**Product**
A life-size, 3D-printed humanoid robotic left arm with a five-fingered hand, delivered on a floor stand. University labs, schools and serious hobbyists want it for gesture and handling demonstrations, and want to repair and alter it themselves.

**Volume and price**
- 60 a year, made to order by a small firm, often one per customer.
- Middle-priced: cost comes before finish and accuracy, but not before safety.

**What it must do**
- Eleven separately commanded movements: shoulder sideways and forward, upper-arm turn, elbow, wrist turn, two at the thumb, one for each finger.
- Range: shoulder 70° forward and 65° sideways from hanging, elbow 90°, upper-arm turn 100° in all, wrist turn 120° in all.
- Reach from the shoulder's sideways-lift axis to the fingertips: at least 450 mm.
- Payload: 100 g in the closed hand.
- Finger spacing at the knuckles: at most 25 mm.

**Duty and surroundings**
- Holds the empty arm straight, 30° from hanging, for as long as a demonstration lasts. Holds higher poses for 30 s.
- Dry rooms, 10 to 30 °C.

**Fits**
- Our standard light stand: 19 mm top tube, 16 mm spigot, three feet on a 520 mm radius, about 2 kg. The arm must not tip it in any held pose.
- Commands over USB. 230 V mains; arm supply 5.5 V, rated 110 W.

**Limits**
- Complete set with stand and supply: at most 6 kg.
- A stop button out of the arm's reach. Nothing restarts by itself after a stop or a mains failure.
- Every motor can be replaced with hand tools.

**Open**
Which parts are printed and how, all other processes, and suppliers.

---

**What the shoulder has to hold**

The payload is small; the arm's own weight sizes the shoulder. I estimate 1.6 kg beyond the sideways-lift axis, centred 0.18 m out. With 100 g in the palm, 0.42 m out, a level arm asks 1.6 × 9.81 × 0.18 + 0.1 × 9.81 × 0.42 = 3.2 N m.

A hobby servo carries motor, gears, position sensor and driver in one standard case, which suits a small firm and a customer who repairs. I let it hold a quarter of its stall torque for long. A 3.4 N m servo behind a 1.15:1 linkage at 95% efficiency peaks at 3.7 N m, so the level arm would take 87% of it. Forward swing and sideways lift therefore get 6.9 N m brushless servos in the same case size. Lift then peaks at 6.9 × 1.15 × 0.95 = 7.5 N m and may hold 1.9; swing, at 1.2:1, peaks at 7.9 and may hold 2.0. Twist and elbow get 3.4 N m servos and the wrist 1.85.

**Keeping the arm's weight off the servo shafts**

Hanging each limb on a servo horn would be simplest, but the servo's small output bearing would carry all the bending. Each of the five large joints gets bearings of its own, and the servo only supplies torque.

Gears could carry that torque. Lift axis and servo shaft are 35 mm apart, so at 1.15:1 the pinion has a 16.2 mm pitch radius and a tooth load of 6.9 / 0.0162 = 426 N. A printed tooth of module 1.5, 10 mm wide, sees about 426 / (10 × 1.5 × 0.35) = 81 MPa, where PLA has about 45. A crank and link put the load on ball bearings instead, without backlash from teeth. The price is limited travel and a link force that climbs near the ends.

Lift and elbow share one hinge: a yoke between two 9 mm side plates, on M8 screws in 608 bearings. A 26 mm crank pushes a 33 mm link anchored 30 mm from the joint. At the lift's −15° end the crank's effective lever falls to 13.1 mm, so a stall puts 6.9 / 0.0131 = 527 N in the link. The yoke's floor is 12 mm thick to carry that torque to its cheeks. The servo is tilted 7°, so that a driver reaches its ear screws above the pivot.

The swing axis is a 20 mm square neck in two 30 × 42 × 7 bearings. At 80° the linkage gives 2.24:1, and a stall twists the neck with 6.9 × 2.24 × 0.95 = 14.7 N m. A round neck of that size would need 1,470 N of friction at its surface, from a plastic clamp that creeps. The square carries it by shape. The swing servo sits on the clamp, so the arm doesn't lift it.

**Turning a limb about its own length**

A servo in line with the limb would add about 43 mm from case floor to horn and put the limb's bending on its shaft. I put it beside an M8 axle instead. Two 608 bearings, 53 mm between centres, sit in a block that hangs from the yoke. A C-shaped carrier grips both ends of the axle and takes the servo round with it. Crank and anchor radius are both 22 mm and the link is 54, a parallelogram at 1:1. It must stay off its dead centres, and the twist's crank inside the shell, so the twist stops at −70° and 50°, the wrist at −75° and 65°.

**Five digits at hand size**

Cords from servos in the forearm would lighten the hand, but they only pull, need return springs and must cross a turning wrist. I use six 13 g micro servos in the hand. With their horns they cost about 0.081 × 9.81 × 0.4 = 0.32 N m at the lift axis. Each digit's servo is 12.2 mm wide and lies on a slant behind its knuckle, which allows a 21.5 mm pitch. A 34 mm ball-end rod moves the base segment both ways, and a crossed link bends the tip with it. The sixth servo swings the thumb.

**Printing and joining**

There are 43 different plastic shapes and 60 arms a year, so moulds make no sense. Nylon powder printing would be more even in strength, but customers couldn't reprint a part on a desktop machine. Filament-printed PLA is stiff and cheap. It is weaker across its layers, so I choose a loaded piece's print direction by its load: the cradle's layers run round its U, the saddle's along its neck. Where a part can't have that, as on the carrier, it gets section instead. The yokes, the swing mount and the cranks of swing, lift and elbow are PETG, which stands more heat.

Printed bores aren't accurate enough for bearings. I mill the seats, 21.94 mm for a 22 mm ring. A customer who reprints such a part has to bore them too; how to do that without a mill is still to be worked out. Lips, pivot heads or opposed bearings keep most bearings in if the plastic relaxes. Tapered dowels locate the main screwed joints. The two roll spacers are sawn aluminium tube, since they sit between bearing rings under the axle bolt.

**Current, leads and stopping**

At stall the five large servos draw 2 × 5.5 + 2 × 3 + 1.8 = 18.8 A, or 103 W at 5.5 V. The six small ones add 4.8 A, which makes 23.6 A and 130 W. I buy a 5 V, 25 A supply and trim it to 5.5 V for the drop in the leads. A board on the back of the clamp carries a USB module, a resettable fuse for each servo and shunts that measure the current. The firmware must end a stall within 2 s and lower the arm after 200 J above rated load.

The hand's leads leave at the wrist in a spiral wrap, loop outside the elbow and shoulder, and are tied to the upper carrier and the pole. Plugs above the elbow let the hand and its wrist servo come off. A bought stop station with no-volt release feeds the supply and stands behind the tripod; only its start button brings power back.

**Assembly and service**

Clamp, cradle and board go on the pole first. The lift hinge is built and screwed to its saddle, whose neck then slides through bearings and rotor. Then come swing drive, upper roll unit, elbow, forearm unit and hand, mostly built on the bench, and last leads, armour and supply. Every servo is centred before its crank goes on. Servos are held by ear screws and horn screws; reaching one may mean taking its unit off.

**Check against the brief**

- Eleven movements: met.
- Shoulder 80° forward and 75° sideways: met. Below 5° of swing, forearm and hand can reach the pole, and the firmware must keep them off.
- Upper-arm turn 120°, wrist turn 140°: met.
- Elbow: 100° with the wrist turned up to 40° and 90° past that, met. Past 40° the forearm's inner armour faces the upper arm, and with a full upper corner it would meet it beyond 88°. That corner is cut back 5 mm. At 90° the armour then lies at least 28 mm in front of the elbow's axis, and the upper arm beside it reaches 26. The armour closes less there.
- Reach: 175 + 249.5 + 78.7 = 503 mm, met.
- Finger spacing: 21.5 mm, met.
- Stand: the clamp is bored for the 19 mm tube, met. USB commands: to be tested with the firmware.
- Payload: 100 g in the closed hand, to be tested. The fingertips alone pinch only about 40 g for long, by estimate.
- Long hold at 30°: lift needs about 3.2 × sin 30° = 1.6 N m against 1.9. Swing is closer to its limit. To be tested.
- 30 s holds: the lift servo at its worst draws about 2.15 A against 1.38 rated, so 200 J lasts 200 / (5 × 0.77) = 52 s. To be tested with the firmware. A laden, level forearm also exceeds the long-term rating of elbow and twist, by up to 0.4 × 0.75 = 0.3 A, so there 200 J lasts 200 / (5 × 0.3) = 133 s.
- Power: 103 W for the large servos, within 110. With all eleven stalled it is missed, at 130 W; the firmware ends that within 2 s. It also releases the grip if the shunts still add up to 20 A (110 / 5.5) once the servos' starting surge is over, which leaves the large servos' 103 W. The stop station is rated for 230 V mains; the supply's input has yet to be specified to match.
- Mass: piece by piece about 5.2 kg, under 6 kg. That leaves 0.8 kg for the station's mains cord and the two dampers, which aren't counted; to be weighed.
- Tipping: the line between two feet is 260 mm from the pole. Raised forward and sideways at once, the arm has its 1.7 kg centred 0.34 m from the pole. A leg stands under that reach; even between two feet the arm would tip with only 1.7 × 9.81 × 0.08 = 1.3 N m, and the stand resists with 2.04 × 9.81 × 0.26 = 5.2. Met for held poses; sudden stops are to be tested.
- Stop and restart: met. The fingertips come no lower than about 1000 − 21 − 503 = 476 mm above the floor, and the stop button on it is 92 mm high. There are no brakes, so the arm sinks when power goes, and nothing slows it: a safe fall is missed. Lift and swing each need a one-way damper; its size has to be worked out, and it adds weight at the shoulder.
- Motor replacement with hand tools: met, though a new servo's lead may have to be lengthened by splicing, and at the shoulder it gets another plug.
- Room temperature: a shoulder servo's case may run 23 K above the room, so 53 °C on a 30 °C day. PLA softens near 60, so this is to be tested first. 7 K is too little for plastic under load, so the yokes, the swing mount and the shoulder servos' cranks, which sit on warm metal horns, are printed in PETG. It softens near 80 but is less stiff, so their bending at a stall is to be checked. The carriers and roll cranks are still PLA. Their servos draw less current but sit under armour, so their temperature has to be measured too, and these pieces change to PETG if it comes near PLA's limit.
- Cost: not costed; bought parts, printing and milling have to be priced before release.

The model that follows doesn't have the two dampers, and they hold up its release. The current limit comes with the firmware.

design.py (build123d, millimetres) builds the pieces and their assembly, and ends with product, the parts list, where each made piece names the folder of its shop programs. Its other words: bodies: what moves as one, the first standing still; joins: how the copies of a body hold; joints: a tree, each at 0 in the pose drawn; loops: pins that close a linkage; cables: drawn only; order: each copy with the way it comes from, and how far; show: about six seconds of the product at work; yearly: how many are made in a year; spec: the ratings, loads, sizes and flows of such a product; drives: what moves each axis; tools: tool points with their payload. Part 1 of 3:

FILE: design.py
"""Printed humanoid arm, left hand: eleven hobby servos, on a light stand."""
import functools
import math

from build123d import *


# ---------------------------------------------------------------- pose, ranges (degrees)
SWING, LIFT, TWIST, ELBOW, WRIST = -11, 35, 3, 29, 1  # as drawn; 0 is the arm hanging straight
SWING_RANGE, LIFT_RANGE, ELBOW_RANGE = (-20, 80), (-15, 75), (0, 100)
TWIST_RANGE, WRIST_RANGE = (-70, 50), (-75, 65)  # a link must stay off its dead centres, and the twist's crank inside the shell
FINGER_RANGE, THUMB_RANGE, THUMB_SWING_RANGE = (0, 75), (0, 68), (-15, 45)
# All ranges are limits for the controller, which must also keep the index off the thumb's pad past 70, the arm off the pole at a swing under 5,
# and the elbow within 90 while the wrist is past 40, where the forearm's inner armour faces the upper arm

# ---------------------------------------------------------------- holes and standard parts
M3_CLEAR, M3_PILOT, M3_SINK, M3_PIVOT, M3_INSERT = 3.4, 2.5, 6.4, 3.3, 4
M2_CLEAR, M2_PILOT, M4_CLEAR, AXLE_HOLE = 2.4, 1.6, 4.5, 8.1
CONE_HEAD, NUT_FLATS = {5: 3.1, 8: 4.96}, {3: 5.5, 4: 7, 5: 8, 8: 13}  # by thread: the height of an ISO 10642 head, a nut across flats
NUT_GRIP, NUT_FLOOR = 0.05, 4  # a nut's press fit, and what lies between a pivot's nut and its bearing
BORE, RACE, WIDE = 8, 22, 7  # 608 bearing
RACE_LIP, RACE_BOSS, RUN = 19, 12, 0.5  # what bears on its outer ring and on its inner ring; the gap between faces that turn
PIN_BORE, PIN_RACE, PIN_WIDE, PIN_BOSS, PIN_WAY = 5, 13, 4, 7.4, 12  # 695 bearing, what bears on its inner ring, and the room for its pivot's head
THROAT = {5: 8.4, 8: 13.4}  # by thread: the bore of a lip that clears the inner ring, and that the pivot's head can't pass
KEEPER_PLAY = 1  # between that lip and the head, which sinks 0.3 into the ring's chamfer
NECK_D, NECK_RACE = 30, 42  # 6806 thin bearing, as wide as a 608
SEAT, NECK_SEAT, PIN_SEAT = RACE - 0.06, NECK_RACE - 0.06, PIN_RACE - 0.04  # bored for a press fit
LEAD_IN, GAP = 0.5, 0.3
DOWEL_D, DOWEL_TIP, DOWEL_H, PUSH_FIT = 4.4, 3.6, 2.5, 0.1  # printed tapered dowels locate the screwed joints

# standard servo: ears' underside on z = 0, output on the z axis, long end toward -x
STD_L, STD_W, STD_NEAR, STD_UP, STD_DOWN, STD_EARS, EAR_T = 40.4, 20, 10.1, 10, 26.7, 54.5, 2.4
STD_HOLES = [(x, y) for x in (-34.85, 14.65) for y in (-5, 5)]
STD_COLLAR, STD_HORN, HORN_D, HORN_T, HORN_PCD = 11.6, 16.5, 20, 3, 14
STD_OUTLET, GROMMET = 3.5 - STD_DOWN, (3, 6, 3.6)  # where its lead leaves the near end
# micro servo, laid out the same way
MIC_L, MIC_W, MIC_NEAR, MIC_UP, MIC_DOWN, MIC_EARS = 22.8, 12.2, 6.1, 6.8, 18.5, 32.3
MIC_HOLES = [(-19.2, 0), (8.6, 0)]
MIC_COLLAR, MIC_HORN, MIC_KEY = 10.8, 15, (11, 6, 1.5)

# ---------------------------------------------------------------- stand, clamp, cradle (origin on the swing axis)
HEIGHT = 1000  # of the swing axis above the floor
POLE_Y, POLE_D, POLE_MID_D, POLE_LOW_D, POLE_TOP = 72, 19, 23, 28, 212
COLLAR_Z, LEVER_TURN, HOUSING_TURN = (-94, -134), 215, 135
TRIPOD_HUB, TRIPOD_FOOT, TRIPOD_R, TRIPOD_TURN = 290, 90, 520, -45  # one leg lies under the arm's reach
CLAMP_Y, CLAMP_W, CLAMP_Z, STRAP_H, STRAP_Y, SLIT = 52, 46, (-30, 72), 24, 87, 1.2
CLAMP_BOLT_X, CLAMP_BOLT_IN, CLAMP_BOLT_SEAT, CLAMP_NUT_Y = 16, 7, 83, 57
CRADLE_W, CHEEK_T, CHEEK_R, CRADLE_BACK = 100, 12, 28, 40
PAD_W, PAD_Y, PAD_Z = 44, (39, 43), (-28, 25)
SQUARE, SQUARE_BEVEL, BUSH_FLANGE = 20, 2, 2.5  # the neck is square, and runs in two bushes
ROTOR, ROTOR_X, LUG_X = 19, (-36.5, 7.7), 8
LUG_R, LUG_ANGLE, SWING_CRANK, SWING_LINK = 40, 175, 33, 57  # at least 1.2 to 1; with the arm level the link's lever is 32
SWING_SERVO, SWING_HORN_X, SWING_CRANK_T, SWING_LINK_T, MOUNT_T = (26, 48), 10.5, 7.5, 11, 8
MOUNT_TOP, MOUNT_ROOT_R = 71, 1.3  # the top of the swing servo's beam, and the fillets between beam and posts
LUG_EYE, ROTOR_BEVEL = 10.5, 8
SHOULDER_OUT = 111  # from the cradle's middle to the lift axis

# ---------------------------------------------------------------- controller board (origin in its middle) and harness
BOARD_W, BOARD_H, BOARD_T, BOARD_R, BOARD_HOLE = 54, 72, 1.6, 2, 3.2
BOARD_X, BOARD_IN, BOARD_LIFT = 19, 19.5, 3
PIN_PITCH, HEADER_PITCH, HEADER_Y, PLUG_L = 2.54, 3.6, -23, 14
MODULE_AT, TERMINAL_AT, TERMINAL_PITCH = (1, 16), (-21, -4), 5.08
SHOULDER_HEADERS = {"swing": (-22.4, -20.5), "lift": (-13, -20.5)}  # Micro-Fit 3.0, for the shoulder servos' current
FIT_PITCH, FIT_SOCKET, FIT_FLOOR, FIT_DEPTH = 3, 2.6, 2.9, 7
CHANNELS = ("swing", "lift", "twist", "elbow", "wrist", "thumb swing", "thumb", "index", "middle", "ring", "little")
CORE_D, HEAVY_CORE_D, SHOULDER_CORE_D, POWER_D, USB_D, MAINS_D = 1.2, 1.4, 1.8, 3.4, 4, 7
WRAP_D, BRANCH_D = 10, 6
CORES = {-1: "black plastic", 0: "#b5262c plastic", 1: "#e6e2de plastic"}  # ground, plus and signal, by their place in a plug
TOP_TIE, LOW_TIE, TIE_W = 136, -535, 2.5  # heights from the swing axis
TIE_Z, TIE_SLOT_Y = -96, 60  # a tie on each carrier keeps its leads off the crank
ARM_BUNDLE, WRIST_BUNDLE = ((16, 68), 4.5), ((14.6, 60.5), 2.3)  # middle and radius of what it holds
SUPPLY_AT, STOP_AT, USB_END = (-150, 150), (-150, 480), (-230, 90)  # on the floor behind the stand, away from the arm
START_X = 46

# ---------------------------------------------------------------- hinge unit (axis on x, limb along -z, servo toward +y)
LEAN, ANCHOR = 45, 30  # side plates slope up and back; the link's anchor lies along them
PLATE_IN, PLATE_T, PLATE_R, PLATE_END, LIP_T = 34, 9, 21, 55, 1.5
PLATE_HOLES = [(a, w) for a in (4, 51) for w in (-16, 16)]
SADDLE_T, SADDLE_START, EDGE_X, EDGE_SCREWS, EDGE_DOWELS = 6, 30, 39.5, (9, 30, 45), (16, 39)
SHOULDER_SADDLE_T = 10  # thicker than the elbow's, for the lift's torque
CHEEK_IN, CHEEK_OUT, YOKE_FRONT, YOKE_FLOOR = 26, 33.5, -26, -27
FLOOR_T = 12  # the yoke's floor carries the servo's torque to the cheeks
HINGE_SERVO, HINGE_HORN_X, CRANK, LINK, CRANK_T, LINK_BOSS = (31, 16), 17, 26, 33, 8.5, 1  # at least 1.15 to 1
SERVO_TILT = 7  # the servo's far end rises, so that a driver reaches its ear screws above the pivot's eye
COVER_T = 2
CAP_W, CAP_T, CAP_CROWN, CAP_INNER, CAP_OUTER = 88, 3.5, 9, (61, 58), (83, -11)

# ---------------------------------------------------------------- roll unit (axis on z, level with its hinge at z = 0)
# The block hangs from the yoke. The carrier turns round it with servo and side armour, pushed by a crank whose link is anchored on the block.
ROLL_AT = (7, -13)  # its axis in the hinge unit
BLOCK_W, BLOCK_T, BLOCK_Z, LIMB_T = 42, 26, (-108, -39), 6
BLOCK_HOLES = [(y, z) for y in (-9, 9) for z in (-97, -45)]
ROLL_SERVO, ROLL_HORN_Z, ROLL_CRANK, ROLL_LINK, ROLL_T = (-1, 54), -92.5, 22, 54, 6.5  # a parallelogram: 1 to 1
ROLL_LINK_T = 8  # the link is bowed and lies beside its bearings, so its load bends it
ROLL_ANCHOR_ANGLE, ROLL_EYE, SKIRT_T, SKIRT_END = 175, 9, 4, 10  # the skirt is the block's outer face, beside the link
OUTPUT_Z, SPIGOT_D, SPIGOT_H, SPIGOT_FLAT, NUT_Z = -118, 28, 7, 12, -110
FOOT_X, FOOT_Y, FOOT_T, FOOT_R, FOOT_RIM = -11, 41.5, 8, 17, 3  # the carrier's flange, and its shoulder round the spigot
FOOT_HOLES = [(x, y) for x in (-5, 11) for y in (21, 35)]
SPACER_D, SPACER_WALL = 12, 1.5
COLLAR_R, COLLAR_SCREWS = 21, (0, 180, 270)
CARRIER_TOP, CARRIER_BACK, CARRIER_SIDE, ARM_R, ARM_END = -29.6, 63, {1: 25, -1: -39}, 12.5, 67
SPINE_X, SPINE_Y, SPINE_WEB, SPINE_KNEE, SPINE_FOOT, CAGE_Y, CAGE_TOP = 3, 26, 17, -82, 19.5, 35, -41  # under the armour
ARMOUR_HOLES = {1: ((54, -34), (54, -79)), -1: ((54, -45), (39.3, -70))}
SHELL_X, SHELL_Z, WALL = 21, (-45, -83), 3
UPPER_ARM, TWIST_AT = 175, (-24, 7)  # lift axis to elbow; the twist axis seen from the elbow
FLANGE_T, ELBOW_FRONT, GUSSET_T = 3, -26, 2.3

# armour: outline as (y, z); its back face's x at z = 0, its lean, and its thickness at the sides
FOREARM_OUTER = ([(20, -43), (67, -10), (62, -80), (49, -123), (18, -122)], 37.5, 8.5, 2)
FOREARM_INNER = ([(-3, -28), (12, -31), (36, -33), (61, -38), (61, -88), (30, -115), (0, -129)], -60, -13.5, 4.5)  # clears the upper arm with the elbow at 90
UPPER_FRONT = ([(21, -29), (63, 4), (62, -70), (55, -114), (22, -113)], 31, 0, 2)
UPPER_REAR = ([(14, -31), (64, -31), (71, -65), (64, -116), (24, -116)], -55, -8, 5)
# outer shell: z, (y, half width) of its edge, the same of its crease, crown
SHELL_ROWS = [(-116.5, (69, 33), (75, 28), 4), (-112, (69.5, 34), (79, 28), 5), (-27, (71, 38), (88, 28), 5), (17, (73, 40), (74.5, 38), 6)]
SHELL_MID = -2
# limb armour on the front of each roll unit: z, half width at its foot and at its crest, y of the crest
LIMB_ROWS = [(-117.5, 17, 16.5, -21.5), (-114, 17.2, 15, -27.5), (-57, 23, 16.5, -31), (-27, 25, 24, -19.6)]

# ---------------------------------------------------------------- digit (origin on the knuckle pivot, x dorsal, pivots along y)
HALF, LUG_Y, EYE_Y, PITCH = 9, -3, 4.8, 21.5
PIN_B, PIN_C, PIN_D, PIN_E = (-8.7, 7.6), (4.3, 9.1), (-0.3, -32.7), (-11.5, -38.3)
BASE_OUTLINE = [(-5.5, -9.8), (1, -5.8), (6, -3), (10.8, -3.5), (5.8, -22.3), (-12.8, -33.3)]
BASE_SLOT = [(-16, -2), (-5.6, -2), (1.8, -20), (5, -36), (-6, -36), (-9.8, -25), (-16, -14)]
LINK_BENDS, LINK_W = [(-9.2, -2), (-0.6, -22)], 4.6
TIP_LEAN = 32
# tips: distance from the middle joint, pad, nail, half width
FINGER_ROWS = [(-6, -0.8, 13.3, 9), (1, -0.8, 13.9, 9), (8, 0, 14, 9), (15, 1.2, 14, 9), (22, 0.4, 13.3, 9), (29, 0.2, 12, 8.8),
               (35, 1.3, 10.5, 7.8), (40, 3.2, 9.2, 5.6), (42.5, 5, 8.2, 2.8)]
LITTLE_ROWS = [(-1, -0.8, 13.6, 9), (5, -0.5, 13.9, 9), (12, 0.8, 13.8, 9), (18, 0.6, 13.2, 9), (24, 0.3, 12, 8.8),
               (30, 1.3, 10.5, 7.8), (34.5, 2.8, 9.4, 6), (37, 4.4, 8.4, 3.6)]
THUMB_ROWS = [(-1, -1, 12.8, 9), (3, -1, 12.4, 9), (8, -1.2, 11.7, 9), (14, -2.8, 10, 9), (20, -4.2, 7.9, 8.6),
              (26, -4.3, 4.9, 7.4), (30.5, -3.6, 2.1, 5.2), (33, -2.5, 0.7, 2.8)]
# knuckle: the digit's frame turned so that the servo's shaft lies along z
SERVO_LEAN, DIGIT_SERVO, ROD_Z, POST_Z, POST_END = 49, (-31.5, 2), 9, 19, -45
ROD, BALL_D, BALL_Y, THROW, THROW_T = 34, 6, 5.5, 7.5, 3
RAIL_T, RAIL_TAB_T, RAIL_SCREW_Y, RAIL_SCREW_Z = 3, 5, 5.5, 23.2  # under the back plate
DIGIT_SIDE, PALM_SIDE = 1, -1  # which side of its rod a crank stands on

# ---------------------------------------------------------------- hand (origin on the wrist axis, level with the elbow)
HAND_MID, KNUCKLE_X, KNUCKLE_Z = 6.5, -4, -249.5
FINGERS = {name: HAND_MID + (k - 1.5) * PITCH for k, name in enumerate(("index", "middle", "ring", "little"))}
ROOT_Z, PALM_X, PALM_END = (-134, -129), (-16, -10.4), -189
PALM_SERVO, PALM_ROD_Z, THUMB_LEVER = (-3, 7.8), -174, 9
THUMB_TOP, THUMB_FOOT, THUMB_SPAN = (-3.5, -21, -138), (-17, -29, -180), 45
THUMB_AT, THUMB_TURN, THUMB_WEB = (-69, -44, -213), (17, 11, 205), 4.2
# back plate: z, (x, half width) of the crown's edge, of the facet's edge and of the wing's foot
BACK_ROWS = [(-138, (26, 17), (16.5, 28), (-9, 33)), (-191, (24.7, 18.6), (15.4, 40.6), (-9, 47)), (-244, (23.3, 20.2), (14.3, 46), (-9, 54))]
BACK_T, BACK_CROWN = 2.2, 2.2

# ---------------------------------------------------------------- sizes that follow
PX, PY, PZ, NX, NY, NZ = (1, 0, 0), (0, 1, 0), (0, 0, 1), (-1, 0, 0), (0, -1, 0), (0, 0, -1)
ADD, CUT, KEEP = Mode.ADD, Mode.SUBTRACT, Mode.INTERSECT


def polar(r, angle, about=(0, 0)):
    return about[0] + r * math.cos(math.radians(angle)), about[1] + r * math.sin(math.radians(angle))


def bearing_of(p, q):
    """The angle of the line from p to q."""
    return math.degrees(math.atan2(q[1] - p[1], q[0] - p[0]))


def turned(p, angle):
    return polar(math.hypot(*p), bearing_of((0, 0), p) + angle)


def slant(along, across):
    """(y, z) of a place on a side plate."""
    return turned((along, across), LEAN)


def meet(p, r, q, s, side):
    """Where a bar r long from p meets a bar s long from q."""
    d = math.dist(p, q)
    return polar(r, bearing_of(p, q) + side * math.degrees(math.acos((r * r + d * d - s * s) / (2 * r * d))), p)


def spot(frame, *p):
    return (frame * Pos(*p)).position


def way_in(frame, way):
    return spot(frame, *way) - frame.position


def facing(at, z, x=None):
    return Location(Plane(tuple(at), x_dir=x, z_dir=tuple(z)))


PLATE_OUT, RACE_X = PLATE_IN + PLATE_T, PLATE_IN + LIP_T
NECK_Y, NECK_Z = slant(ANCHOR, 0)[0], SHOULDER_OUT - CRADLE_W / 2
NECK_END = NECK_Z + CRADLE_W - 0.2
NECK_TOP = NECK_Y + SQUARE / 2
HINGE_EAR_X, SWING_EAR_X, ROLL_EAR_Z = HINGE_HORN_X - STD_HORN, SWING_HORN_X - STD_HORN, ROLL_HORN_Z + STD_HORN
SWING_FACE_X = SWING_HORN_X + SWING_CRANK_T
BUSH_END, CAP_END = CRADLE_W / 2 - SWING_FACE_X - 0.4, -CRADLE_W / 2 - ROTOR_X[0]  # from their flanges, up to the rotor
BLOCK_FOOT, ROLL_ANCHOR = ROLL_HORN_Z - ROLL_T, polar(ROLL_CRANK, ROLL_ANCHOR_ANGLE)
BACK_MID = HAND_MID + DIGIT_SERVO[1]  # the back plate is centred on the servos
LINK_X = HINGE_HORN_X + CRANK_T + LINK_BOSS
STACK = MIC_HORN + THROW_T + BALL_D / 2  # from a micro servo's ears to its rod
TWIST_TOP = UPPER_ARM + OUTPUT_Z
TWIST_FOOT = TWIST_TOP - SPIGOT_H
LIMB_FACE = -BLOCK_T / 2 - LIMB_T
BOARD_Y, BOARD_PITCH = STRAP_Y + BOARD_LIFT, CLAMP_Z[1] - CLAMP_Z[0] - 2 * BOARD_IN
BOARD_HOLES = [(x, k * BOARD_PITCH / 2) for x in (-BOARD_X, BOARD_X) for k in (-1, 1)]
HEADERS = {name: ((k - 4) * HEADER_PITCH, HEADER_Y) for k, name in enumerate(CHANNELS)} | SHOULDER_HEADERS
TIED_POWER, TIED_USB = (Rot(0, 0, angle) * Pos((POLE_LOW_D + d) / 2 + 0.1, 0, 0) for d, angle in ((POWER_D, 100), (USB_D, 165)))
TIED_WRAP = Rot(0, 0, -95) * facing(((POLE_D + WRAP_D) / 2 + 1.2, 0, 0), NY, PX)  # the wrap crosses the pole along this frame's z

# where each servo sits in the piece that holds it
HINGE_SEAT = facing((HINGE_EAR_X, *HINGE_SERVO), PX, PY) * Rot(0, 0, -SERVO_TILT)
SWING_SEAT = facing((SWING_EAR_X, *SWING_SERVO), PX, PY)
ROLL_SEAT = facing((*ROLL_SERVO, ROLL_EAR_Z), NZ, PX)
DIGIT_SEAT = facing((*DIGIT_SERVO, ROD_Z + STACK), NZ, NX)
PALM_SEAT = facing((*PALM_SERVO, PALM_ROD_Z + STACK), NZ, PY)
KNUCKLE = Rot(0, SERVO_LEAN, 0)
# where a bearing's inner ring stands on each piece that a pivot screw holds
YOKE_PIVOTS = [facing((side * RACE_X, 0, 0), (side, 0, 0), PY) for side in (1, -1)]
LINK_PIVOTS = [Pos(0, 0, RACE_X - LINK_X), Pos(LINK, 0, -LINK_BOSS) * Rot(180, 0, 0)]
ROLL_PIVOTS = [Pos(x, 0, -RUN) * Rot(180, 0, 0) for x in (0, ROLL_LINK)]
ROTOR_PIVOT = facing((SWING_FACE_X + RUN, *polar(LUG_R, LUG_ANGLE)), PX, PY)
CRANK_PIVOT = Pos(SWING_CRANK, 0, SWING_CRANK_T + RUN)
ROLL_NUT = Pos(0, 0, NUT_Z) * Rot(0, 0, 30)
TWIST_SEAT = Pos(*TWIST_AT, UPPER_ARM) * Rot(0, 0, -90)  # the upper arm's carrier, seen from the elbow
RAIL_FRAME = Pos(KNUCKLE_X, 0, KNUCKLE_Z) * KNUCKLE
THUMB = Location(THUMB_AT, THUMB_TURN)
THUMB_AXIS = facing(THUMB_TOP, Vector(THUMB_FOOT) - Vector(THUMB_TOP), (Vector(THUMB_FOOT) - Vector(THUMB_TOP)).cross(Vector(1, 0.3, 0)))

# screws: each row is (the point under the head, the way out toward the head)
HORN_SCREWS = [polar(HORN_PCD / 2, 45 + 90 * k) for k in range(4)]
CRANK_SCREWS = [((*p, 4.9), PZ) for p in HORN_SCREWS]
CRADLE_SCREWS = [((x, PAD_Y[0] + 2, z), NY) for x in (-15, 15) for z in (-4, 19)]
MOUNT_SCREWS = [((2, CLAMP_Y - MOUNT_T, z), NY) for z in (33, 65)]
ROTOR_SCREWS = [s for k in range(4) for x in [-31.5 + 11.5 * k] for s in (((x, 1 - ROTOR, 15), NY), ((x, 15, 1 - ROTOR), NZ))]
NECK_SCREW = [((0, NECK_Y, NECK_Z + CRADLE_W + 3), PZ)]
CAP_SCREWS = [((x, NECK_TOP + 8, 53), PY) for x in (-9, 9)]
COVER_SCREWS = [((PLATE_OUT + COVER_T, *slant(*p)), PX) for p in PLATE_HOLES]
GUSSET_SCREWS = [((PLATE_IN + GUSSET_T, y, TWIST_FOOT + SPIGOT_H / 2), PX) for y in (-21, 4)]
FLANGE_SCREWS = [((x, -20, TWIST_FOOT - 2), NZ) for x in (-14, 23.5)]
YOKE_SCREWS = [((x - ROLL_AT[0], LIMB_FACE, z), NY) for x in (-26.5, 26.5) for z in (-4.5, -20)]
BLOCK_SCREWS = [((x, LIMB_FACE, z), NY) for x in (-17, 17) for z in (-53, -92)]
CHEEK_SCREWS = [((-(CHEEK_IN + CHEEK_OUT) / 2, y, YOKE_FLOOR), NZ) for y in (-16, 6)]
AXLE = [((0, 0, CARRIER_TOP), PZ)]
COLLAR_SCREW_ROWS = [((*polar(COLLAR_R - 1, a), OUTPUT_Z - SPIGOT_H / 2), (*polar(1, a), 0)) for a in COLLAR_SCREWS]
FOOT_SCREWS = [((x, y, OUTPUT_Z - SPIGOT_H + 2), NZ) for x, y in FOOT_HOLES]
LIMB_SCREWS = [((0, LIMB_FACE - 4, -39), NY), ((0, LIMB_FACE - 10, -103), NY)]
SHELL_SCREWS = [((SHELL_X, CARRIER_BACK + 6, z), PY) for z in SHELL_Z]
BACK_SCREWS = [((15, y, ROOT_Z[1]), PZ) for y in (-21, 21)]
RAIL_TAB_SCREWS = [((PALM_X[0] - RAIL_TAB_T, y, -183), NX) for y in (-3, 21)]

# dowels: each row is (the middle of its foot, the way it points)
CRADLE_DOWELS = [((0, CLAMP_Y, z), PY) for z in (-22, 22)]
MOUNT_DOWELS = [((x, CLAMP_Y, z), PY) for x, z in ((-17, 34), (-6, 60))]
SADDLE_DOWELS = {side: [((side * (PLATE_IN + PLATE_T / 2), *slant(a, PLATE_R)), (0, *slant(0, -1))) for a in EDGE_DOWELS] for side in (1, -1)}
YOKE_DOWELS = [((x - ROLL_AT[0], -BLOCK_T / 2, -12), PY) for x in (-27.5, 27.5)]
BLOCK_DOWELS = [((0, -BLOCK_T / 2, z), PY) for z in (-55, -84)]
RAIL_DOWEL = [((POST_END, 0, RAIL_SCREW_Z), PX)]


def ear_screws(seat, holes, side=1):
    """Screws through a servo's ears, from its output's side (1) or from behind (-1)."""
    return [(tuple(spot(seat, x, y, EAR_T * (side > 0))), tuple(way_in(seat, (0, 0, side)))) for x, y in holes]


def edge_screws(places, sides=(1, -1), thick=SADDLE_T):
    return [((side * EDGE_X, *slant(a, PLATE_R + thick)), (0, *slant(0, 1))) for side in sides for a in places]


def rail_screws(y):
    return [((POST_END - RAIL_T, y + k * RAIL_SCREW_Y, RAIL_SCREW_Z), NX) for k in (-1, 1)]


def armour_screws(armour):
    """A side armour's two screws, each with the length that gives it 6 to 10 mm in the carrier."""
    _, x0, lean, _ = armour
    side = math.copysign(1, x0)
    heads = [(x0 + z * math.tan(math.radians(lean)) + side * 3.6, y, z) for y, z in ARMOUR_HOLES[side]]
    return [((head, (side, 0, 0)), min(n for n in (10, 12, 16, 20) if n - abs(head[0] - CARRIER_SIDE[side]) >= 6)) for head in heads]


# ================================================================ sketches and features
def outline(points):
    """A polygon; a third number rounds that corner."""
    area = sum(p[0] * q[1] - q[0] * p[1] for p, q in zip(points, points[1:] + points[:1]))
    with BuildSketch() as s:
        Polygon(*[p[:2] for p in (points if area > 0 else points[::-1])], align=None)
        for p in points:
            if len(p) > 2:
                fillet(s.vertices().sort_by_distance((*p[:2], 0))[0], p[2])
    return s.sketch


def disc(p, r):
    with BuildSketch() as s:
        with Locations(tuple(p)):
            Circle(r)
    return s.sketch


def hexagon(flats):
    return outline([polar(flats / math.sqrt(3), 60 * k) for k in range(6)])


def bar(p, r, q, t):
    """Two circles and the tangents between them."""
    a, b = bearing_of(p, q), math.degrees(math.acos((r - t) / math.dist(p, q)))
    with BuildSketch() as s:
        with BuildLine():
            ThreePointArc(polar(r, a + b, p), polar(r, a + 180, p), polar(r, a - b, p))
            Line(polar(r, a - b, p), polar(t, a - b, q))
            ThreePointArc(polar(t, a - b, q), polar(t, a, q), polar(t, a + b, q))
            Line(polar(t, a + b, q), polar(r, a + b, p))
        make_face()
    return s.sketch


def arched(points):
    """A polygon in which a pair of points (through, to) is an arc."""
    with BuildSketch() as s:
        with BuildLine():
            at = points[0]
            for p in points[1:] + points[:1]:
                if isinstance(p[0], tuple):
                    ThreePointArc(at, *p)
                    at = p[1]
                else:
                    Line(at, p)
                    at = p
        make_face()
    return s.sketch


def neck_square(play=0.0):
    s, b = SQUARE / 2 + play, SQUARE / 2 + play - SQUARE_BEVEL
    return outline([turned(p, 90 * k) for k in range(4) for p in ((s, b), (b, s))])


def prism(axis, start, end, sketch, mode=ADD, frame=Location()):
    """Extrudes a sketch along an axis; its two coordinates are the other axes, in order."""
    start, end = sorted((start, end))
    plane, way = {"X": (Plane.YZ.offset(start), PX), "Y": (Plane.XZ.offset(-start), PY), "Z": (Plane.XY.offset(start), PZ)}[axis]
    return extrude(frame * (plane * sketch), amount=end - start, dir=way_in(frame, way), mode=mode)


def block(x, y, z, mode=ADD, frame=Location()):
    with Locations(frame * Pos(sum(x) / 2, sum(y) / 2, sum(z) / 2)):
        Box(abs(x[1] - x[0]), abs(y[1] - y[0]), abs(z[1] - z[0]), mode=mode)


def pegs(rows, d, start, end, mode=CUT, frame=Location()):
    """Cylinders along each row's way, from start to end (negative: into the work)."""
    with Locations(*[frame * facing(*row) * Pos(0, 0, (start + end) / 2) for row in rows]):
        Cylinder(d / 2, abs(end - start), mode=mode)


def pilots(rows, length, d=M3_PILOT, frame=Location()):
    """Pilot holes for thread-forming screws of that length."""
    pegs(rows, d, 0, -length - 1, frame=frame)


def clearances(rows, depth, sink=0, d=M3_CLEAR, frame=Location()):
    pegs(rows, d, 1, -depth, frame=frame)
    if sink:
        pegs(rows, M3_SINK, 0, sink, frame=frame)


def seats(rows, d, depth, through=0, frame=Location()):
    """Round pockets with a lead-in, and a smaller bore behind their shoulder."""
    pegs(rows, d, 0, -depth, frame=frame)
    with Locations(*[frame * facing(*row) * Pos(0, 0, -LEAD_IN / 2) for row in rows]):
        Cone(d / 2, d / 2 + LEAD_IN, LEAD_IN, mode=CUT)
    if through:
        pegs(rows, through, 0, -depth - 6, frame=frame)


def dowels(rows, mode=ADD, frame=Location()):
    """Tapered dowels, or the sockets that take them."""
    play, more = (PUSH_FIT, GAP) if mode == CUT else (0, 0)
    with Locations(*[frame * facing(*row) * Pos(0, 0, (DOWEL_H + more) / 2) for row in rows]):
        Cone(DOWEL_D / 2 + play, DOWEL_TIP / 2 + play, DOWEL_H + more, mode=mode)


def nut_pocket(frame, d, depth):
    """Runs toward -z from the nut's seat: it grips the nut there, and widens to lead it in."""
    tight, wide, grip = NUT_FLATS[d] - NUT_GRIP, NUT_FLATS[d] + 0.5, 0.4 * d
    loft([frame * Pos(0, 0, -z) * hexagon(flats) for z, flats in ((0, tight), (grip, tight), (grip + 0.8, wide), (depth, wide))], ruled=True, mode=CUT)


def pivot_boss(frame, depth, high=LIP_T + RUN, d=BORE, boss=RACE_BOSS):
    """A boss for a bearing's inner ring, and behind it a pocket for an ISO 4035 nut."""
    prism("Z", -high, 0, disc((0, 0), boss / 2), ADD, frame)
    prism("Z", -NUT_FLOOR, 0, disc((0, 0), 1.05 * d / 2), CUT, frame)
    nut_pocket(frame * Pos(0, 0, -NUT_FLOOR), d, depth - NUT_FLOOR)


def keeper(frame, d, high):
    """The bore of a lip above a bearing's face: a countersink that runs clear of the pivot's head, and stops on it if the seat lets go."""
    r, clear = THROAT[d] / 2, d / 2 + KEEPER_PLAY
    lathe([(0, 0), (r, 0), (r, r - clear), (clear + high, high), (0, high)], frame, CUT)


def rim(part, axis, *ends):
    """The edges of a part's end faces along an axis."""
    return [e for k in ends for face in part.faces().filter_by(axis).group_by(axis)[k] for e in face.outer_wire().edges()]


def lathe(points, frame=Location(), mode=ADD):
    """Revolves an outline of (radius, z) about z."""
    profile = arched(points) if any(isinstance(p[0], tuple) for p in points) else outline(points)
    revolve(frame * (Plane.XZ * profile), Axis(frame.position, way_in(frame, PZ)), mode=mode)


def servo_posts(seat, floor, back):
    """Two posts under a standard servo's ears, on a beam that runs below its case. The near one ends back from the servo's shaft."""
    x, at = seat.position.X, lambda u, v: tuple(spot(seat, u, v, 0))[1:]
    far, near, top, sill = STD_NEAR - STD_L - GAP, STD_NEAR + GAP, STD_W / 2, -STD_W / 2 - GAP
    prism("X", x - 20, x, outline([(*at(far - 9.4, top), 1), at(far, top), at(far, sill), at(near, sill), at(near, top), (*at(back, top), 1), *floor]))
    pilots(ear_screws(seat, STD_HOLES), 10)


# ================================================================ clamp and shoulder swing
def clamp_bolts():
    return [((x, CLAMP_BOLT_SEAT, z), PY) for z in (CLAMP_Z[0] + CLAMP_BOLT_IN, CLAMP_Z[1] - CLAMP_BOLT_IN) for x in (-CLAMP_BOLT_X, CLAMP_BOLT_X)]


def clamp_nuts(rows):
    """The seat of each bolt's nut; the bolt comes from +z."""
    return [facing((x, CLAMP_NUT_Y, z), way, PZ) for (x, _, z), way in rows]


def make_clamp_body():
    w, (low, high) = CLAMP_W / 2, CLAMP_Z
    with BuildPart() as body:
        prism("Y", CLAMP_Y, POLE_Y - SLIT / 2, outline([(-w, low, 7), (w, low, 7), (w, high, 7), (-w, high, 7)]))
        chamfer(rim(body, Axis.Y, 0), 0.8)
        prism("Z", low, high, disc((0, POLE_Y), POLE_D / 2), CUT)
        for rows, d, hole in ((clamp_bolts(), 4, M4_CLEAR), (CRADLE_SCREWS, 3, M3_CLEAR)):
            clearances(rows, 31, d=hole)
            for seat in clamp_nuts(rows):
                nut_pocket(seat, d, 15)
        pilots(MOUNT_SCREWS, 16)
        dowels(CRADLE_DOWELS + MOUNT_DOWELS, CUT)
    return body.part


def make_clamp_strap():
    """Built with its outer edge on z = 0."""
    w, posts = CLAMP_W / 2, [((x, BOARD_Y, BOARD_IN), PY) for x in (-BOARD_X, BOARD_X)]
    bolts = [((x, CLAMP_BOLT_SEAT, CLAMP_BOLT_IN), PY) for x in (-CLAMP_BOLT_X, CLAMP_BOLT_X)]
    with BuildPart() as strap:
        prism("Y", POLE_Y + SLIT / 2, STRAP_Y, outline([(-w, 0, 7), (w, 0, 7), (w, STRAP_H), (-w, STRAP_H)]))
        chamfer(rim(strap, Axis.Y, -1), 0.8)
        pegs(posts, 6, 0, -BOARD_LIFT - 1, ADD)
        prism("Z", 0, STRAP_H, disc((0, POLE_Y), POLE_D / 2), CUT)
        pegs(bolts, M4_CLEAR, 0, -12)
        pegs(bolts, 7.6, 0, 5)
        pilots(posts, 7)
    return strap.part


def make_cradle():
    out, inner = CRADLE_W / 2, CRADLE_W / 2 - CHEEK_T
    with BuildPart() as cradle:
        prism("Z", -CHEEK_R - 1, CHEEK_R + 1, outline([(-out, -CHEEK_R - 1), (-inner, -CHEEK_R - 1), (-inner, CRADLE_BACK, 6), (inner, CRADLE_BACK, 6),
                                                       (inner, -CHEEK_R - 1), (out, -CHEEK_R - 1), (out, CLAMP_Y, 16), (-out, CLAMP_Y, 16)]))
        prism("X", -out, out, bar((0, 0), CHEEK_R, (CLAMP_Y + CHEEK_R, 0), CHEEK_R), KEEP)
        seats([((out, 0, 0), PX), ((-out, 0, 0), NX)], NECK_SEAT, WIDE, through=38)  # 6806 bearings
        block((-PAD_W / 2 - GAP, PAD_W / 2 + GAP), PAD_Y, (-CHEEK_R, CHEEK_R), CUT)
        clearances(CRADLE_SCREWS, CLAMP_Y - PAD_Y[0])
        dowels(CRADLE_DOWELS)
    return cradle.part


def make_cradle_pad():
    """Spreads the load of the cradle's four screws."""
    with BuildPart() as pad:
        block((-PAD_W / 2, PAD_W / 2), PAD_Y, PAD_Z)
        chamfer(rim(pad, Axis.Y, 0), 0.6)
        clearances(CRADLE_SCREWS, 3, sink=3)
    return pad.part


def make_swing_mount():
    """Two posts hang from a beam above the servo, which goes in from below, so that its lead passes beside them."""
    (y, z), left, foot = SWING_SERVO, SWING_EAR_X - 20, CHEEK_R + GAP  # its foot clears the cradle
    far, near, low, roof = y + STD_NEAR - STD_L - GAP, y + STD_NEAR + GAP, z - STD_W / 2, z + STD_W / 2 + GAP
    with BuildPart() as mount:
        prism("Y", CLAMP_Y - MOUNT_T, CLAMP_Y, outline([(left, foot), (9, foot), (9, MOUNT_TOP, 3), (left, MOUNT_TOP)]))
        prism("X", left, SWING_EAR_X, outline([(y - 40, low, 1), (far, low), (far, roof, MOUNT_ROOT_R), (near, roof, MOUNT_ROOT_R), (near, foot),
                                               (CLAMP_Y, foot), (CLAMP_Y, MOUNT_TOP), (y - 40, MOUNT_TOP, 2)]))
        pilots(ear_screws(SWING_SEAT, STD_HOLES), 10)
        pegs([((left + 8, y - 40, z + dz), NY) for dz in (-5, 5)], M3_PILOT, 0, -3)
        clearances(MOUNT_SCREWS, MOUNT_T)
        dowels(MOUNT_DOWELS)
    return mount.part


def square_hole(mouth, depth):
    """Takes the neck along +z, with a lead-in."""
    prism("Z", 0, depth, neck_square(PUSH_FIT), CUT, mouth)
    loft([mouth * neck_square(PUSH_FIT + LEAD_IN), mouth * Pos(0, 0, LEAD_IN) * neck_square(PUSH_FIT)], mode=CUT)


def make_rotor():
    """The lug's plate is closed round the square, which slides through it; the rest is one half of the clamp."""
    s, eye = SQUARE / 2, lambda angle: polar(LUG_EYE, angle, polar(LUG_R, LUG_ANGLE))
    lip = SLIT / 2 - s  # stops short of the cover, so that the screws squeeze the square
    hole = facing((SWING_FACE_X, -PUSH_FIT, -PUSH_FIT), NX, PY)  # flush with the clamp's two faces
    with BuildPart() as rotor:
        prism("X", LUG_X, SWING_FACE_X, arched([eye(100), (eye(LUG_ANGLE), eye(245)), (ROTOR_BEVEL - ROTOR, -ROTOR), (ROTOR, -ROTOR),
                                                (ROTOR, s), (s, ROTOR), (lip, ROTOR)]))
        prism("X", ROTOR_X[0], SWING_FACE_X, outline([(lip, s), (s, s), (s, lip), (ROTOR, lip), (ROTOR, ROTOR, 5), (lip, ROTOR)]))
        square_hole(hole, SWING_FACE_X - LUG_X)
        pivot_boss(ROTOR_PIVOT, 12, RUN)
        pilots(ROTOR_SCREWS, 16)
    return rotor.part


def make_rotor_cover():
    s = SQUARE / 2
    with BuildPart() as cover:
        prism("X", *ROTOR_X, outline([(-ROTOR, 18.5), (-ROTOR, ROTOR_BEVEL - ROTOR), (ROTOR_BEVEL - ROTOR, -ROTOR),
                                      (18.5, -ROTOR), (18.5, -s), (-s, -s), (-s, 18.5)]))
        clearances(ROTOR_SCREWS, 8, sink=2)
    return cover.part


def make_neck_bush():
    """The seat of a 6806 bearing, whose outer face is z = 0. It reaches to the rotor, which keeps it in."""
    r, end = NECK_D / 2, BUSH_END
    with BuildPart() as bush:
        lathe([(0, -BUSH_FLANGE), (16.5, -BUSH_FLANGE), (16.5, 0), (r, 0), (r, WIDE + 1), (r - GAP, WIDE + 2),
               (r - GAP, end - LEAD_IN), (r - GAP - LEAD_IN, end), (0, end)])
        square_hole(Pos(0, 0, -BUSH_FLANGE), BUSH_FLANGE + end)
    return bush.part


def make_neck_cap():
    """The bush of the far bearing, closed for the neck's screw; the rotor stops against its end."""
    r, end = NECK_D / 2, CAP_END
    with BuildPart() as cap:
        lathe([(M3_CLEAR / 2, end), (r - LEAD_IN, end), (r, end + LEAD_IN), (r, 0), (17, 0), (17, 2), (16, 3), (M3_CLEAR / 2, 3)])
        prism("Z", end, 0, neck_square(PUSH_FIT), CUT)
    return cap.part


def horn_pad():
    """Holes for a 25-tooth disc horn: its centre screw is the pilot."""
    seats([((0, 0, 0), NZ)], 6, CRANK_T + 1)
    clearances(CRANK_SCREWS, 6, sink=5)


def make_swing_crank():
    with BuildPart() as crank:
        prism("Z", 0, SWING_CRANK_T, bar((0, 0), 12, (SWING_CRANK, 0), 10.5))
        chamfer(rim(crank, Axis.Z, 0, -1), 0.6)
        pivot_boss(CRANK_PIVOT, 9, RUN)
        horn_pad()
    return crank.part


def make_swing_link():
    """Each eye's lip lies between its bearing and the pivot's sunk head, so that it is captive both ways."""
    lip = SWING_LINK_T - WIDE
    with BuildPart() as link:
        prism("Z", 0, SWING_LINK_T, disc((0, 0), 14) + disc((SWING_LINK, 0), 14) + bar((0, 0), 8, (SWING_LINK, 0), 8))
        chamfer(rim(link, Axis.Z, 0), 2)
        chamfer(rim(link, Axis.Z, -1), 0.6)
        for x in (0, SWING_LINK):
            seats([((x, 0, SWING_LINK_T), PZ)], SEAT, WIDE)
            keeper(facing((x, 0, lip), NZ), 8, lip)
    return link.part


# ================================================================ hinge unit: shoulder lift and elbow
def plate_outline(r, end):
    """Round about the joint, with two bevelled corners at its far end."""
    return arched([slant(0, r), (slant(-r, 0), slant(0, -r)), slant(end - 1.5, -r), slant(end, 1.5 - r), slant(end, r - 1.5), slant(end - 1.5, r)])


def side_plate(side, bearings):
    with BuildPart() as plate:
        prism("X", side * PLATE_IN, side * PLATE_OUT, plate_outline(PLATE_R, PLATE_END))
        chamfer(rim(plate, Axis.X, -(side > 0)), 0.8)
        seats([((side * PLATE_OUT, *slant(a, 0)), (side, 0, 0)) for a in bearings], SEAT, PLATE_T - LIP_T, RACE_LIP)
        pegs([((side * PLATE_OUT, *slant(*p)), (side, 0, 0)) for p in PLATE_HOLES], M3_PILOT, 0, -PLATE_T)
        pilots(edge_screws(EDGE_SCREWS[::2], [side]), 16)
        pilots(edge_screws(EDGE_SCREWS[1:2], [side]), 12)
        dowels(SADDLE_DOWELS[side], CUT)
    return plate.part


def make_link_plate():
    return side_plate(1, (0, ANCHOR))


def make_idle_plate():
    return side_plate(-1, (0,))


def make_bearing_cover():
    with BuildPart() as cover:
        prism("X", PLATE_OUT, PLATE_OUT + COVER_T, plate_outline(PLATE_R - 1, PLATE_END - 0.5))
        chamfer(rim(cover, Axis.X, -1), 0.6)
        pegs([((PLATE_OUT, *slant(a, 0)), PX) for a in (0, ANCHOR)], RACE - 1, 0, COVER_T)
        clearances(COVER_SCREWS, COVER_T)
    return cover.part


def make_yoke():
    cheek = outline([(YOKE_FRONT, YOKE_FLOOR), (20, YOKE_FLOOR), (20, -14), polar(12, 30), (0, 0), (YOKE_FRONT, 0)]) + disc((0, 0), 12)
    with BuildPart() as yoke:
        block((-CHEEK_OUT, CHEEK_OUT), (YOKE_FRONT, 20), (YOKE_FLOOR, YOKE_FLOOR + FLOOR_T))
        for side in (1, -1):
            prism("X", side * CHEEK_IN, side * CHEEK_OUT, cheek)
            block((side * 22, side * CHEEK_IN), (YOKE_FRONT, -15), (YOKE_FLOOR, 0))
        prism("X", 12, CHEEK_OUT, outline([(10, YOKE_FLOOR), (20, YOKE_FLOOR), (20, YOKE_FLOOR + 10)]), CUT)  # the side armour turns past here
        servo_posts(HINGE_SEAT, [(48, 1), (20, YOKE_FLOOR), (-18, YOKE_FLOOR)], 19)
        # room for the servo's floor
        block((STD_NEAR - STD_L - GAP, 0), (-STD_W / 2 - GAP, STD_W / 2), (-STD_DOWN - GAP, -STD_DOWN + 2), CUT, HINGE_SEAT)
        for frame in YOKE_PIVOTS:
            pivot_boss(frame, 14)
        pilots(YOKE_SCREWS, 12, frame=Pos(*ROLL_AT))
        dowels(YOKE_DOWELS, CUT, Pos(*ROLL_AT))
        pilots(CHEEK_SCREWS, 16)  # two screws tie the idle cheek's layers to the floor
    return yoke.part

def make_crank():
    with BuildPart() as crank:
        prism("Z", 0, CRANK_T, bar((0, 0), 12, (CRANK, 0), 14))
        chamfer(rim(crank, Axis.Z, 0, -1), 0.6)
        seats([((CRANK, 0, CRANK_T), PZ)], SEAT, WIDE, RACE_LIP)
        horn_pad()
    return crank.part


def make_link():
    """The anchor's end is at the origin."""
    with BuildPart() as link:
        prism("Z", 0, CHEEK_OUT - LINK_X, disc((0, 0), 10.3) + disc((LINK, 0), 10.3) + bar((0, 0), 8.5, (LINK, 0), 8.5))
        chamfer(rim(link, Axis.Z, 0, -1), 0.6)
        pivot_boss(LINK_PIVOTS[0], 10)
        pivot_boss(LINK_PIVOTS[1], 10, LINK_BOSS)
    return link.part


def saddle(end_low, end_high, thick=SADDLE_T):
    """The plate that lies on the two side plates' edges; its middle starts late, to clear the yoke."""
    top = PLATE_R + thick
    prism("X", -PLATE_OUT, PLATE_OUT, outline([slant(SADDLE_START, PLATE_R), end_low, end_high, slant(SADDLE_START, top)]))
    for side in (1, -1):
        prism("X", side * PLATE_IN, side * PLATE_OUT, outline([(*slant(4, PLATE_R), 1.5), slant(SADDLE_START, PLATE_R),
                                                               slant(SADDLE_START, top), (*slant(4, top), 1.5)]))
        dowels(SADDLE_DOWELS[side])


def make_shoulder_saddle():
    """Its square neck is the swing axis."""
    collar = NECK_Z - BUSH_FLANGE
    with BuildPart() as part:
        saddle(slant(PLATE_END, PLATE_R), slant(PLATE_END, PLATE_R + SHOULDER_SADDLE_T), SHOULDER_SADDLE_T)
        block((-PLATE_OUT, PLATE_OUT), (0, NECK_TOP), (collar, NECK_Z), CUT)  # its corner clears the bush and the cradle
        prism("X", -17, 17, outline([slant(SADDLE_START, PLATE_R), (NECK_TOP, 43), (NECK_TOP, collar), (4, collar), (4, 39)]))
        prism("Z", collar, NECK_END, neck_square(), frame=Pos(0, NECK_Y, 0))
        chamfer(rim(part, Axis.Z, -1), 0.8)
        prism("X", GAP - PLATE_IN, PLATE_IN - GAP, outline([slant(SADDLE_START, PLATE_R), (*slant(SADDLE_START + 2, 12), 1.5), (*slant(PLATE_END, 12), 1.5),
                                                            slant(PLATE_END, PLATE_R)]))  # a beam between the side plates takes the lift's torque
        clearances(edge_screws(EDGE_SCREWS, thick=SHOULDER_SADDLE_T), SHOULDER_SADDLE_T)
        pilots(NECK_SCREW + CAP_SCREWS, 16)
    return part.part


def make_shoulder_cap():
    length = math.dist(CAP_INNER, CAP_OUTER)
    slope = facing((0, *CAP_INNER), (0, CAP_OUTER[0] - CAP_INNER[0], CAP_OUTER[1] - CAP_INNER[1]), NX)
    w = CAP_W / 2
    crown = lambda drop: ((0, -drop), (w, -CAP_CROWN - drop))
    with BuildPart() as cap:
        block((-15, 15), (NECK_TOP, 70), (47, 58.5))
        prism("Z", -20, length, arched([(-w, -CAP_CROWN + 1), crown(-1), (w, 30), (-w, 30)]), CUT, slope)
        prism("Z", 0, length, arched([(-w, -CAP_CROWN + CAP_T), crown(-CAP_T), (w, -CAP_CROWN), ((0, 0), (-w, -CAP_CROWN))]), frame=slope)
        for side in (1, -1):
            prism("Y", -20, 20, outline([(side * (w - 7), -1), (side * (w + 1), -1), (side * (w + 1), length + 1),
                                         (side * w, length + 1), (side * w, 22)]), CUT, slope)
        clearances(CAP_SCREWS, 9, sink=32)
    return cap.part


def make_elbow_saddle():
    under, rise = TWIST_FOOT - FLANGE_T, PLATE_R * math.sqrt(2)
    with BuildPart() as part:
        prism("Z", under, TWIST_FOOT, outline([(-27, ELBOW_FRONT, 14), (PLATE_IN, ELBOW_FRONT), (PLATE_IN, 15), (-27, 15)]))
        saddle((TWIST_FOOT - rise, TWIST_FOOT), (TWIST_FOOT - rise - SADDLE_T * math.sqrt(2), TWIST_FOOT))
        prism("X", PLATE_IN, PLATE_IN + GUSSET_T, outline([(ELBOW_FRONT, TWIST_TOP), (14, TWIST_TOP), (14, 46), slant(15, PLATE_R + 2), (ELBOW_FRONT, 43)]))
        heel = PLATE_END * math.sqrt(2) - TWIST_FOOT  # the back wall, flush with the side plates' ends
        prism("X", GAP - PLATE_IN, HINGE_HORN_X - 6, outline([(16, under), (16, TWIST_FOOT), (heel, TWIST_FOOT),
                                                              (*slant(PLATE_END, -8), 1.5), (*slant(PLATE_END - 4, -8), 1.5), (heel - 2.7, under)]))
        clearances(edge_screws(EDGE_SCREWS[:2]), SADDLE_T)
        clearances(GUSSET_SCREWS, GUSSET_T)
        clearances(FLANGE_SCREWS, FLANGE_T, sink=2)
    return part.part


# ================================================================ roll unit: upper-arm twist and wrist
def socket(frame=Location()):
    """Takes the carrier's spigot, with its flat."""
    flat, foot = SPIGOT_FLAT + PUSH_FIT, OUTPUT_Z - SPIGOT_H
    seats([((0, 0, OUTPUT_Z), PZ)], SPIGOT_D + 2 * PUSH_FIT, SPIGOT_H, frame=frame)
    prism("X", -9, 9, outline([(flat, foot), (15, foot), (15, OUTPUT_Z), (flat + LEAD_IN, OUTPUT_Z), (flat, OUTPUT_Z - LEAD_IN)]), ADD, frame)


def make_twist_plate():
    """Four screws draw it up against the carrier's flange; the spigot only locates it."""
    with BuildPart() as plate:
        prism("Z", TWIST_FOOT, TWIST_TOP, bar(TWIST_AT, COLLAR_R, (-13, ELBOW_FRONT + 14), 14)
              + outline([(-13, ELBOW_FRONT), (PLATE_IN, ELBOW_FRONT), (PLATE_IN, 19), (-13, 19)]))
        prism("X", -50, 0.3 - PLATE_IN, outline([slant(30, PLATE_R + GAP), slant(60, PLATE_R + GAP), slant(60, 0)]), CUT)  # room for the idle plate's corner
        socket(TWIST_SEAT)
        clearances(FOOT_SCREWS, SPIGOT_H, sink=2, frame=TWIST_SEAT)
        pilots(GUSSET_SCREWS + FLANGE_SCREWS, 10)
        pegs([((x, ELBOW_FRONT, TWIST_FOOT + SPIGOT_H / 2), NY) for x in (-9, 26)], M3_PILOT, 0, -2)
        pegs(edge_screws(EDGE_SCREWS[1:2], [-1]), 7, 0, 40)  # way for the driver
    return plate.part


def make_limb_plate():
    w, left, right = BLOCK_W / 2, -31.5 - ROLL_AT[0], 31.5 - ROLL_AT[0]
    with BuildPart() as plate:
        prism("Y", LIMB_FACE, -BLOCK_T / 2, outline([(left, 0, 2), (left, YOKE_FLOOR, 2), (-right, YOKE_FLOOR), (-w, -75), (-w, BLOCK_Z[0] + GAP, 2),
                                                     (w, BLOCK_Z[0] + GAP, 2), (w, -75), (right, YOKE_FLOOR), (right, 0, 2)]))
        chamfer(rim(plate, Axis.Y, 0), 0.5)
        clearances(YOKE_SCREWS + BLOCK_SCREWS, LIMB_T)
        pegs(LIMB_SCREWS, M3_PILOT, 0, -20)
        dowels(YOKE_DOWELS + BLOCK_DOWELS)
    return plate.part


def make_roll_block():
    w, t, (low, high) = BLOCK_W / 2, BLOCK_T / 2, BLOCK_Z
    with BuildPart() as part:
        block((-w, w), (-t, t), BLOCK_Z)
        chamfer(part.edges().filter_by(Axis.Z), 0.5)
        prism("Z", low, BLOCK_FOOT, outline([(-w, -t), (w - SKIRT_T, -t), (w - SKIRT_T, SKIRT_END), (w, SKIRT_END), (w, t), (-w, t)]), CUT)  # room for the link
        prism("Z", BLOCK_FOOT, ROLL_HORN_Z, bar(ROLL_ANCHOR, ROLL_EYE, (-8, 0), t - 0.5))
        pegs([((0, 0, high), PZ)], SPACER_D + 2 * GAP, 0, low - high)
        for row in (((0, 0, high), PZ), ((0, 0, BLOCK_FOOT), NZ)):
            seats([row], SEAT, WIDE)
            with Locations(facing(*row) * Pos(0, 0, -WIDE - 1.6)):  # clears the inner ring, and leads the spacer in
                Cone(SPACER_D / 2 + GAP, RACE_LIP / 2, 3.2, mode=CUT)
        seats([((*ROLL_ANCHOR, BLOCK_FOOT), NZ)], PIN_SEAT, PIN_WIDE)
        keeper(Pos(*ROLL_ANCHOR, BLOCK_FOOT + PIN_WIDE), 5, ROLL_T - PIN_WIDE)
        pegs([((*ROLL_ANCHOR, ROLL_HORN_Z), PZ)], PIN_WAY, 0, high - ROLL_HORN_Z)  # way for the anchor's screw
        pegs([((w, y, z), PX) for y, z in BLOCK_HOLES], 3, 0, 1 - SKIRT_T)
        pilots(BLOCK_SCREWS, 12)
        dowels(BLOCK_DOWELS, CUT)
    return part.part


def make_roll_spacer():
    """A tube between the two inner rings."""
    with BuildPart() as spacer:
        prism("Z", BLOCK_FOOT + WIDE, BLOCK_Z[1] - WIDE, disc((0, 0), SPACER_D / 2) - disc((0, 0), SPACER_D / 2 - SPACER_WALL))
    return spacer.part


def make_carrier():
    """A C-frame whose two arms sit on the ends of the axle, so that no preload is needed to keep it square. Its flange and spigot are the output."""
    r, foot, left, right = SPIGOT_D / 2, OUTPUT_Z - SPIGOT_H, CARRIER_SIDE[-1], CARRIER_SIDE[1]
    top_arm, low_arm, heel = BLOCK_Z[1] + RUN, BLOCK_Z[0] - RUN, ROLL_EAR_Z + STD_DOWN + GAP
    with BuildPart() as carrier:
        lathe([(0, top_arm), (RACE_BOSS / 2, top_arm), (RACE_BOSS / 2 - 0.4, BLOCK_Z[1]), (0, BLOCK_Z[1])])
        prism("Z", top_arm, CARRIER_TOP, disc((0, 0), ARM_R) + outline([(-ARM_R, 0), (ARM_R, 0), (ARM_R, 18), (right, SPINE_Y + 2), (right, ARM_END, 1),
                                                                        (SPINE_X, ARM_END, 1), (SPINE_X, 45), (-ARM_R, 18, 10)]))
        prism("Y", SPINE_Y, CARRIER_BACK, outline([(SPINE_X, top_arm), (right, top_arm), (right, SPINE_KNEE), (SPINE_FOOT, OUTPUT_Z), (SPINE_X, OUTPUT_Z)]))
        prism("Z", OUTPUT_Z, low_arm, outline([(-9, 10), (r, 0), (r, 16), (SPINE_FOOT, SPINE_Y), (SPINE_X, SPINE_Y)]))
        prism("Z", OUTPUT_Z, OUTPUT_Z + FOOT_T, outline([(FOOT_X, 0), (SPINE_X, 0), (SPINE_WEB, FOOT_Y), (FOOT_X, FOOT_Y, 5)]))
        lathe([(0, BLOCK_FOOT), (RACE_BOSS / 2 - 0.4, BLOCK_FOOT), (RACE_BOSS / 2, BLOCK_FOOT - LEAD_IN), (RACE_BOSS / 2, low_arm), (r, low_arm),
               (r, OUTPUT_Z + FOOT_RIM + FOOT_R - r), (FOOT_R, OUTPUT_Z + FOOT_RIM), (FOOT_R, OUTPUT_Z), (r, OUTPUT_Z), (r, foot + LEAD_IN), (r - LEAD_IN, foot), (0, foot)])
        block((-r, r), (SPIGOT_FLAT, r), (foot, OUTPUT_Z), CUT)
        # the servo's cage is open to the back, and so is the way for its lead
        prism("Y", CAGE_Y, CARRIER_BACK, outline([(left, CAGE_TOP, 2), (SPINE_X, CAGE_TOP), (SPINE_X, ROLL_EAR_Z), (left, ROLL_EAR_Z)]))
        block((STD_NEAR - STD_L - GAP, STD_NEAR + GAP), (-STD_W, STD_W / 2 + GAP), (-STD_DOWN - GAP, 0), CUT, ROLL_SEAT)
        block((STD_NEAR, STD_NEAR + 8), (-STD_W, 4), (-STD_DOWN - GAP, STD_OUTLET + 4), CUT, ROLL_SEAT)
        prism("Y", CAGE_Y, CARRIER_BACK, outline([(-27, heel, 2), (0, heel, 2), (0, -63, 2), (-27, -63, 2)]), CUT)  # air for the servo
        prism("Z", OUTPUT_Z + FOOT_T, ROLL_EAR_Z, outline([(SPINE_X, 34), (7.5, FOOT_Y), (SPINE_X, FOOT_Y)]), CUT)  # room for ear, crank and driver
        block((SPINE_X, SPINE_WEB), (FOOT_Y, CARRIER_BACK), (OUTPUT_Z, ROLL_EAR_Z), CUT)
        prism("X", SPINE_WEB, right, outline([(CARRIER_BACK - 6, OUTPUT_Z), (CARRIER_BACK, OUTPUT_Z), (CARRIER_BACK, OUTPUT_Z + 8)]), CUT)  # and for the elbow's edge screw
        block((SPINE_WEB, right), (TIE_SLOT_Y - 1.8, TIE_SLOT_Y), (TIE_Z - 1.8, TIE_Z + 1.8), CUT)
        pegs(AXLE, AXLE_HOLE, 0, foot - CARRIER_TOP)
        lathe([(0, CARRIER_TOP), (BORE / 2 + CONE_HEAD[8], CARRIER_TOP), (BORE / 2, CARRIER_TOP - CONE_HEAD[8]), (0, CARRIER_TOP - CONE_HEAD[8])], mode=CUT)
        nut_pocket(ROLL_NUT, 8, NUT_Z - foot)
        block((SPINE_WEB, right), (CARRIER_BACK - 2.5, CARRIER_BACK), (TIE_Z - 7, TIE_Z - 4), CUT)
        pegs([((ARM_R, 13, -33.5), PX), ((r, 9, -114), PX)], M3_PILOT, 0, -4)
        pegs([((right, 52, -112), PX)], M3_PILOT, 0, SPINE_WEB - right)
        pegs([((CARRIER_SIDE[side], y, z), (side, 0, 0)) for side in (1, -1) for y, z in ARMOUR_HOLES[side]], M3_PILOT, 0, -11)
        pilots(ear_screws(ROLL_SEAT, STD_HOLES), 10)
        pilots(SHELL_SCREWS, 12)
        pilots(COLLAR_SCREW_ROWS, 14)
        pilots(FOOT_SCREWS, 15)
    return carrier.part


def make_roll_crank():
    with BuildPart() as crank:
        prism("Z", 0, ROLL_T, bar((0, 0), 12, (ROLL_CRANK, 0), ROLL_EYE))
        chamfer(rim(crank, Axis.Z, 0, -1), 0.5)
        seats([((ROLL_CRANK, 0, ROLL_T), PZ)], PIN_SEAT, PIN_WIDE)
        keeper(facing((ROLL_CRANK, 0, ROLL_T - PIN_WIDE), NZ), 5, ROLL_T - PIN_WIDE)
        horn_pad()
    return crank.part


def make_roll_link():
    """The anchor's end is at the origin; it is bowed to pass the carrier's boss."""
    mid, end = ROLL_LINK / 2, ROLL_LINK
    with BuildPart() as link:
        prism("Z", 0, ROLL_LINK_T, arched([(0, 5), ((mid, 0.8), (end, 5)), (end, -6), ((mid, -10), (0, -6))]) + disc((0, 0), 7) + disc((end, 0), 7))
        for frame in ROLL_PIVOTS:
            pivot_boss(frame, RUN + ROLL_LINK_T, RUN, PIN_BORE, PIN_BOSS)
    return link.part
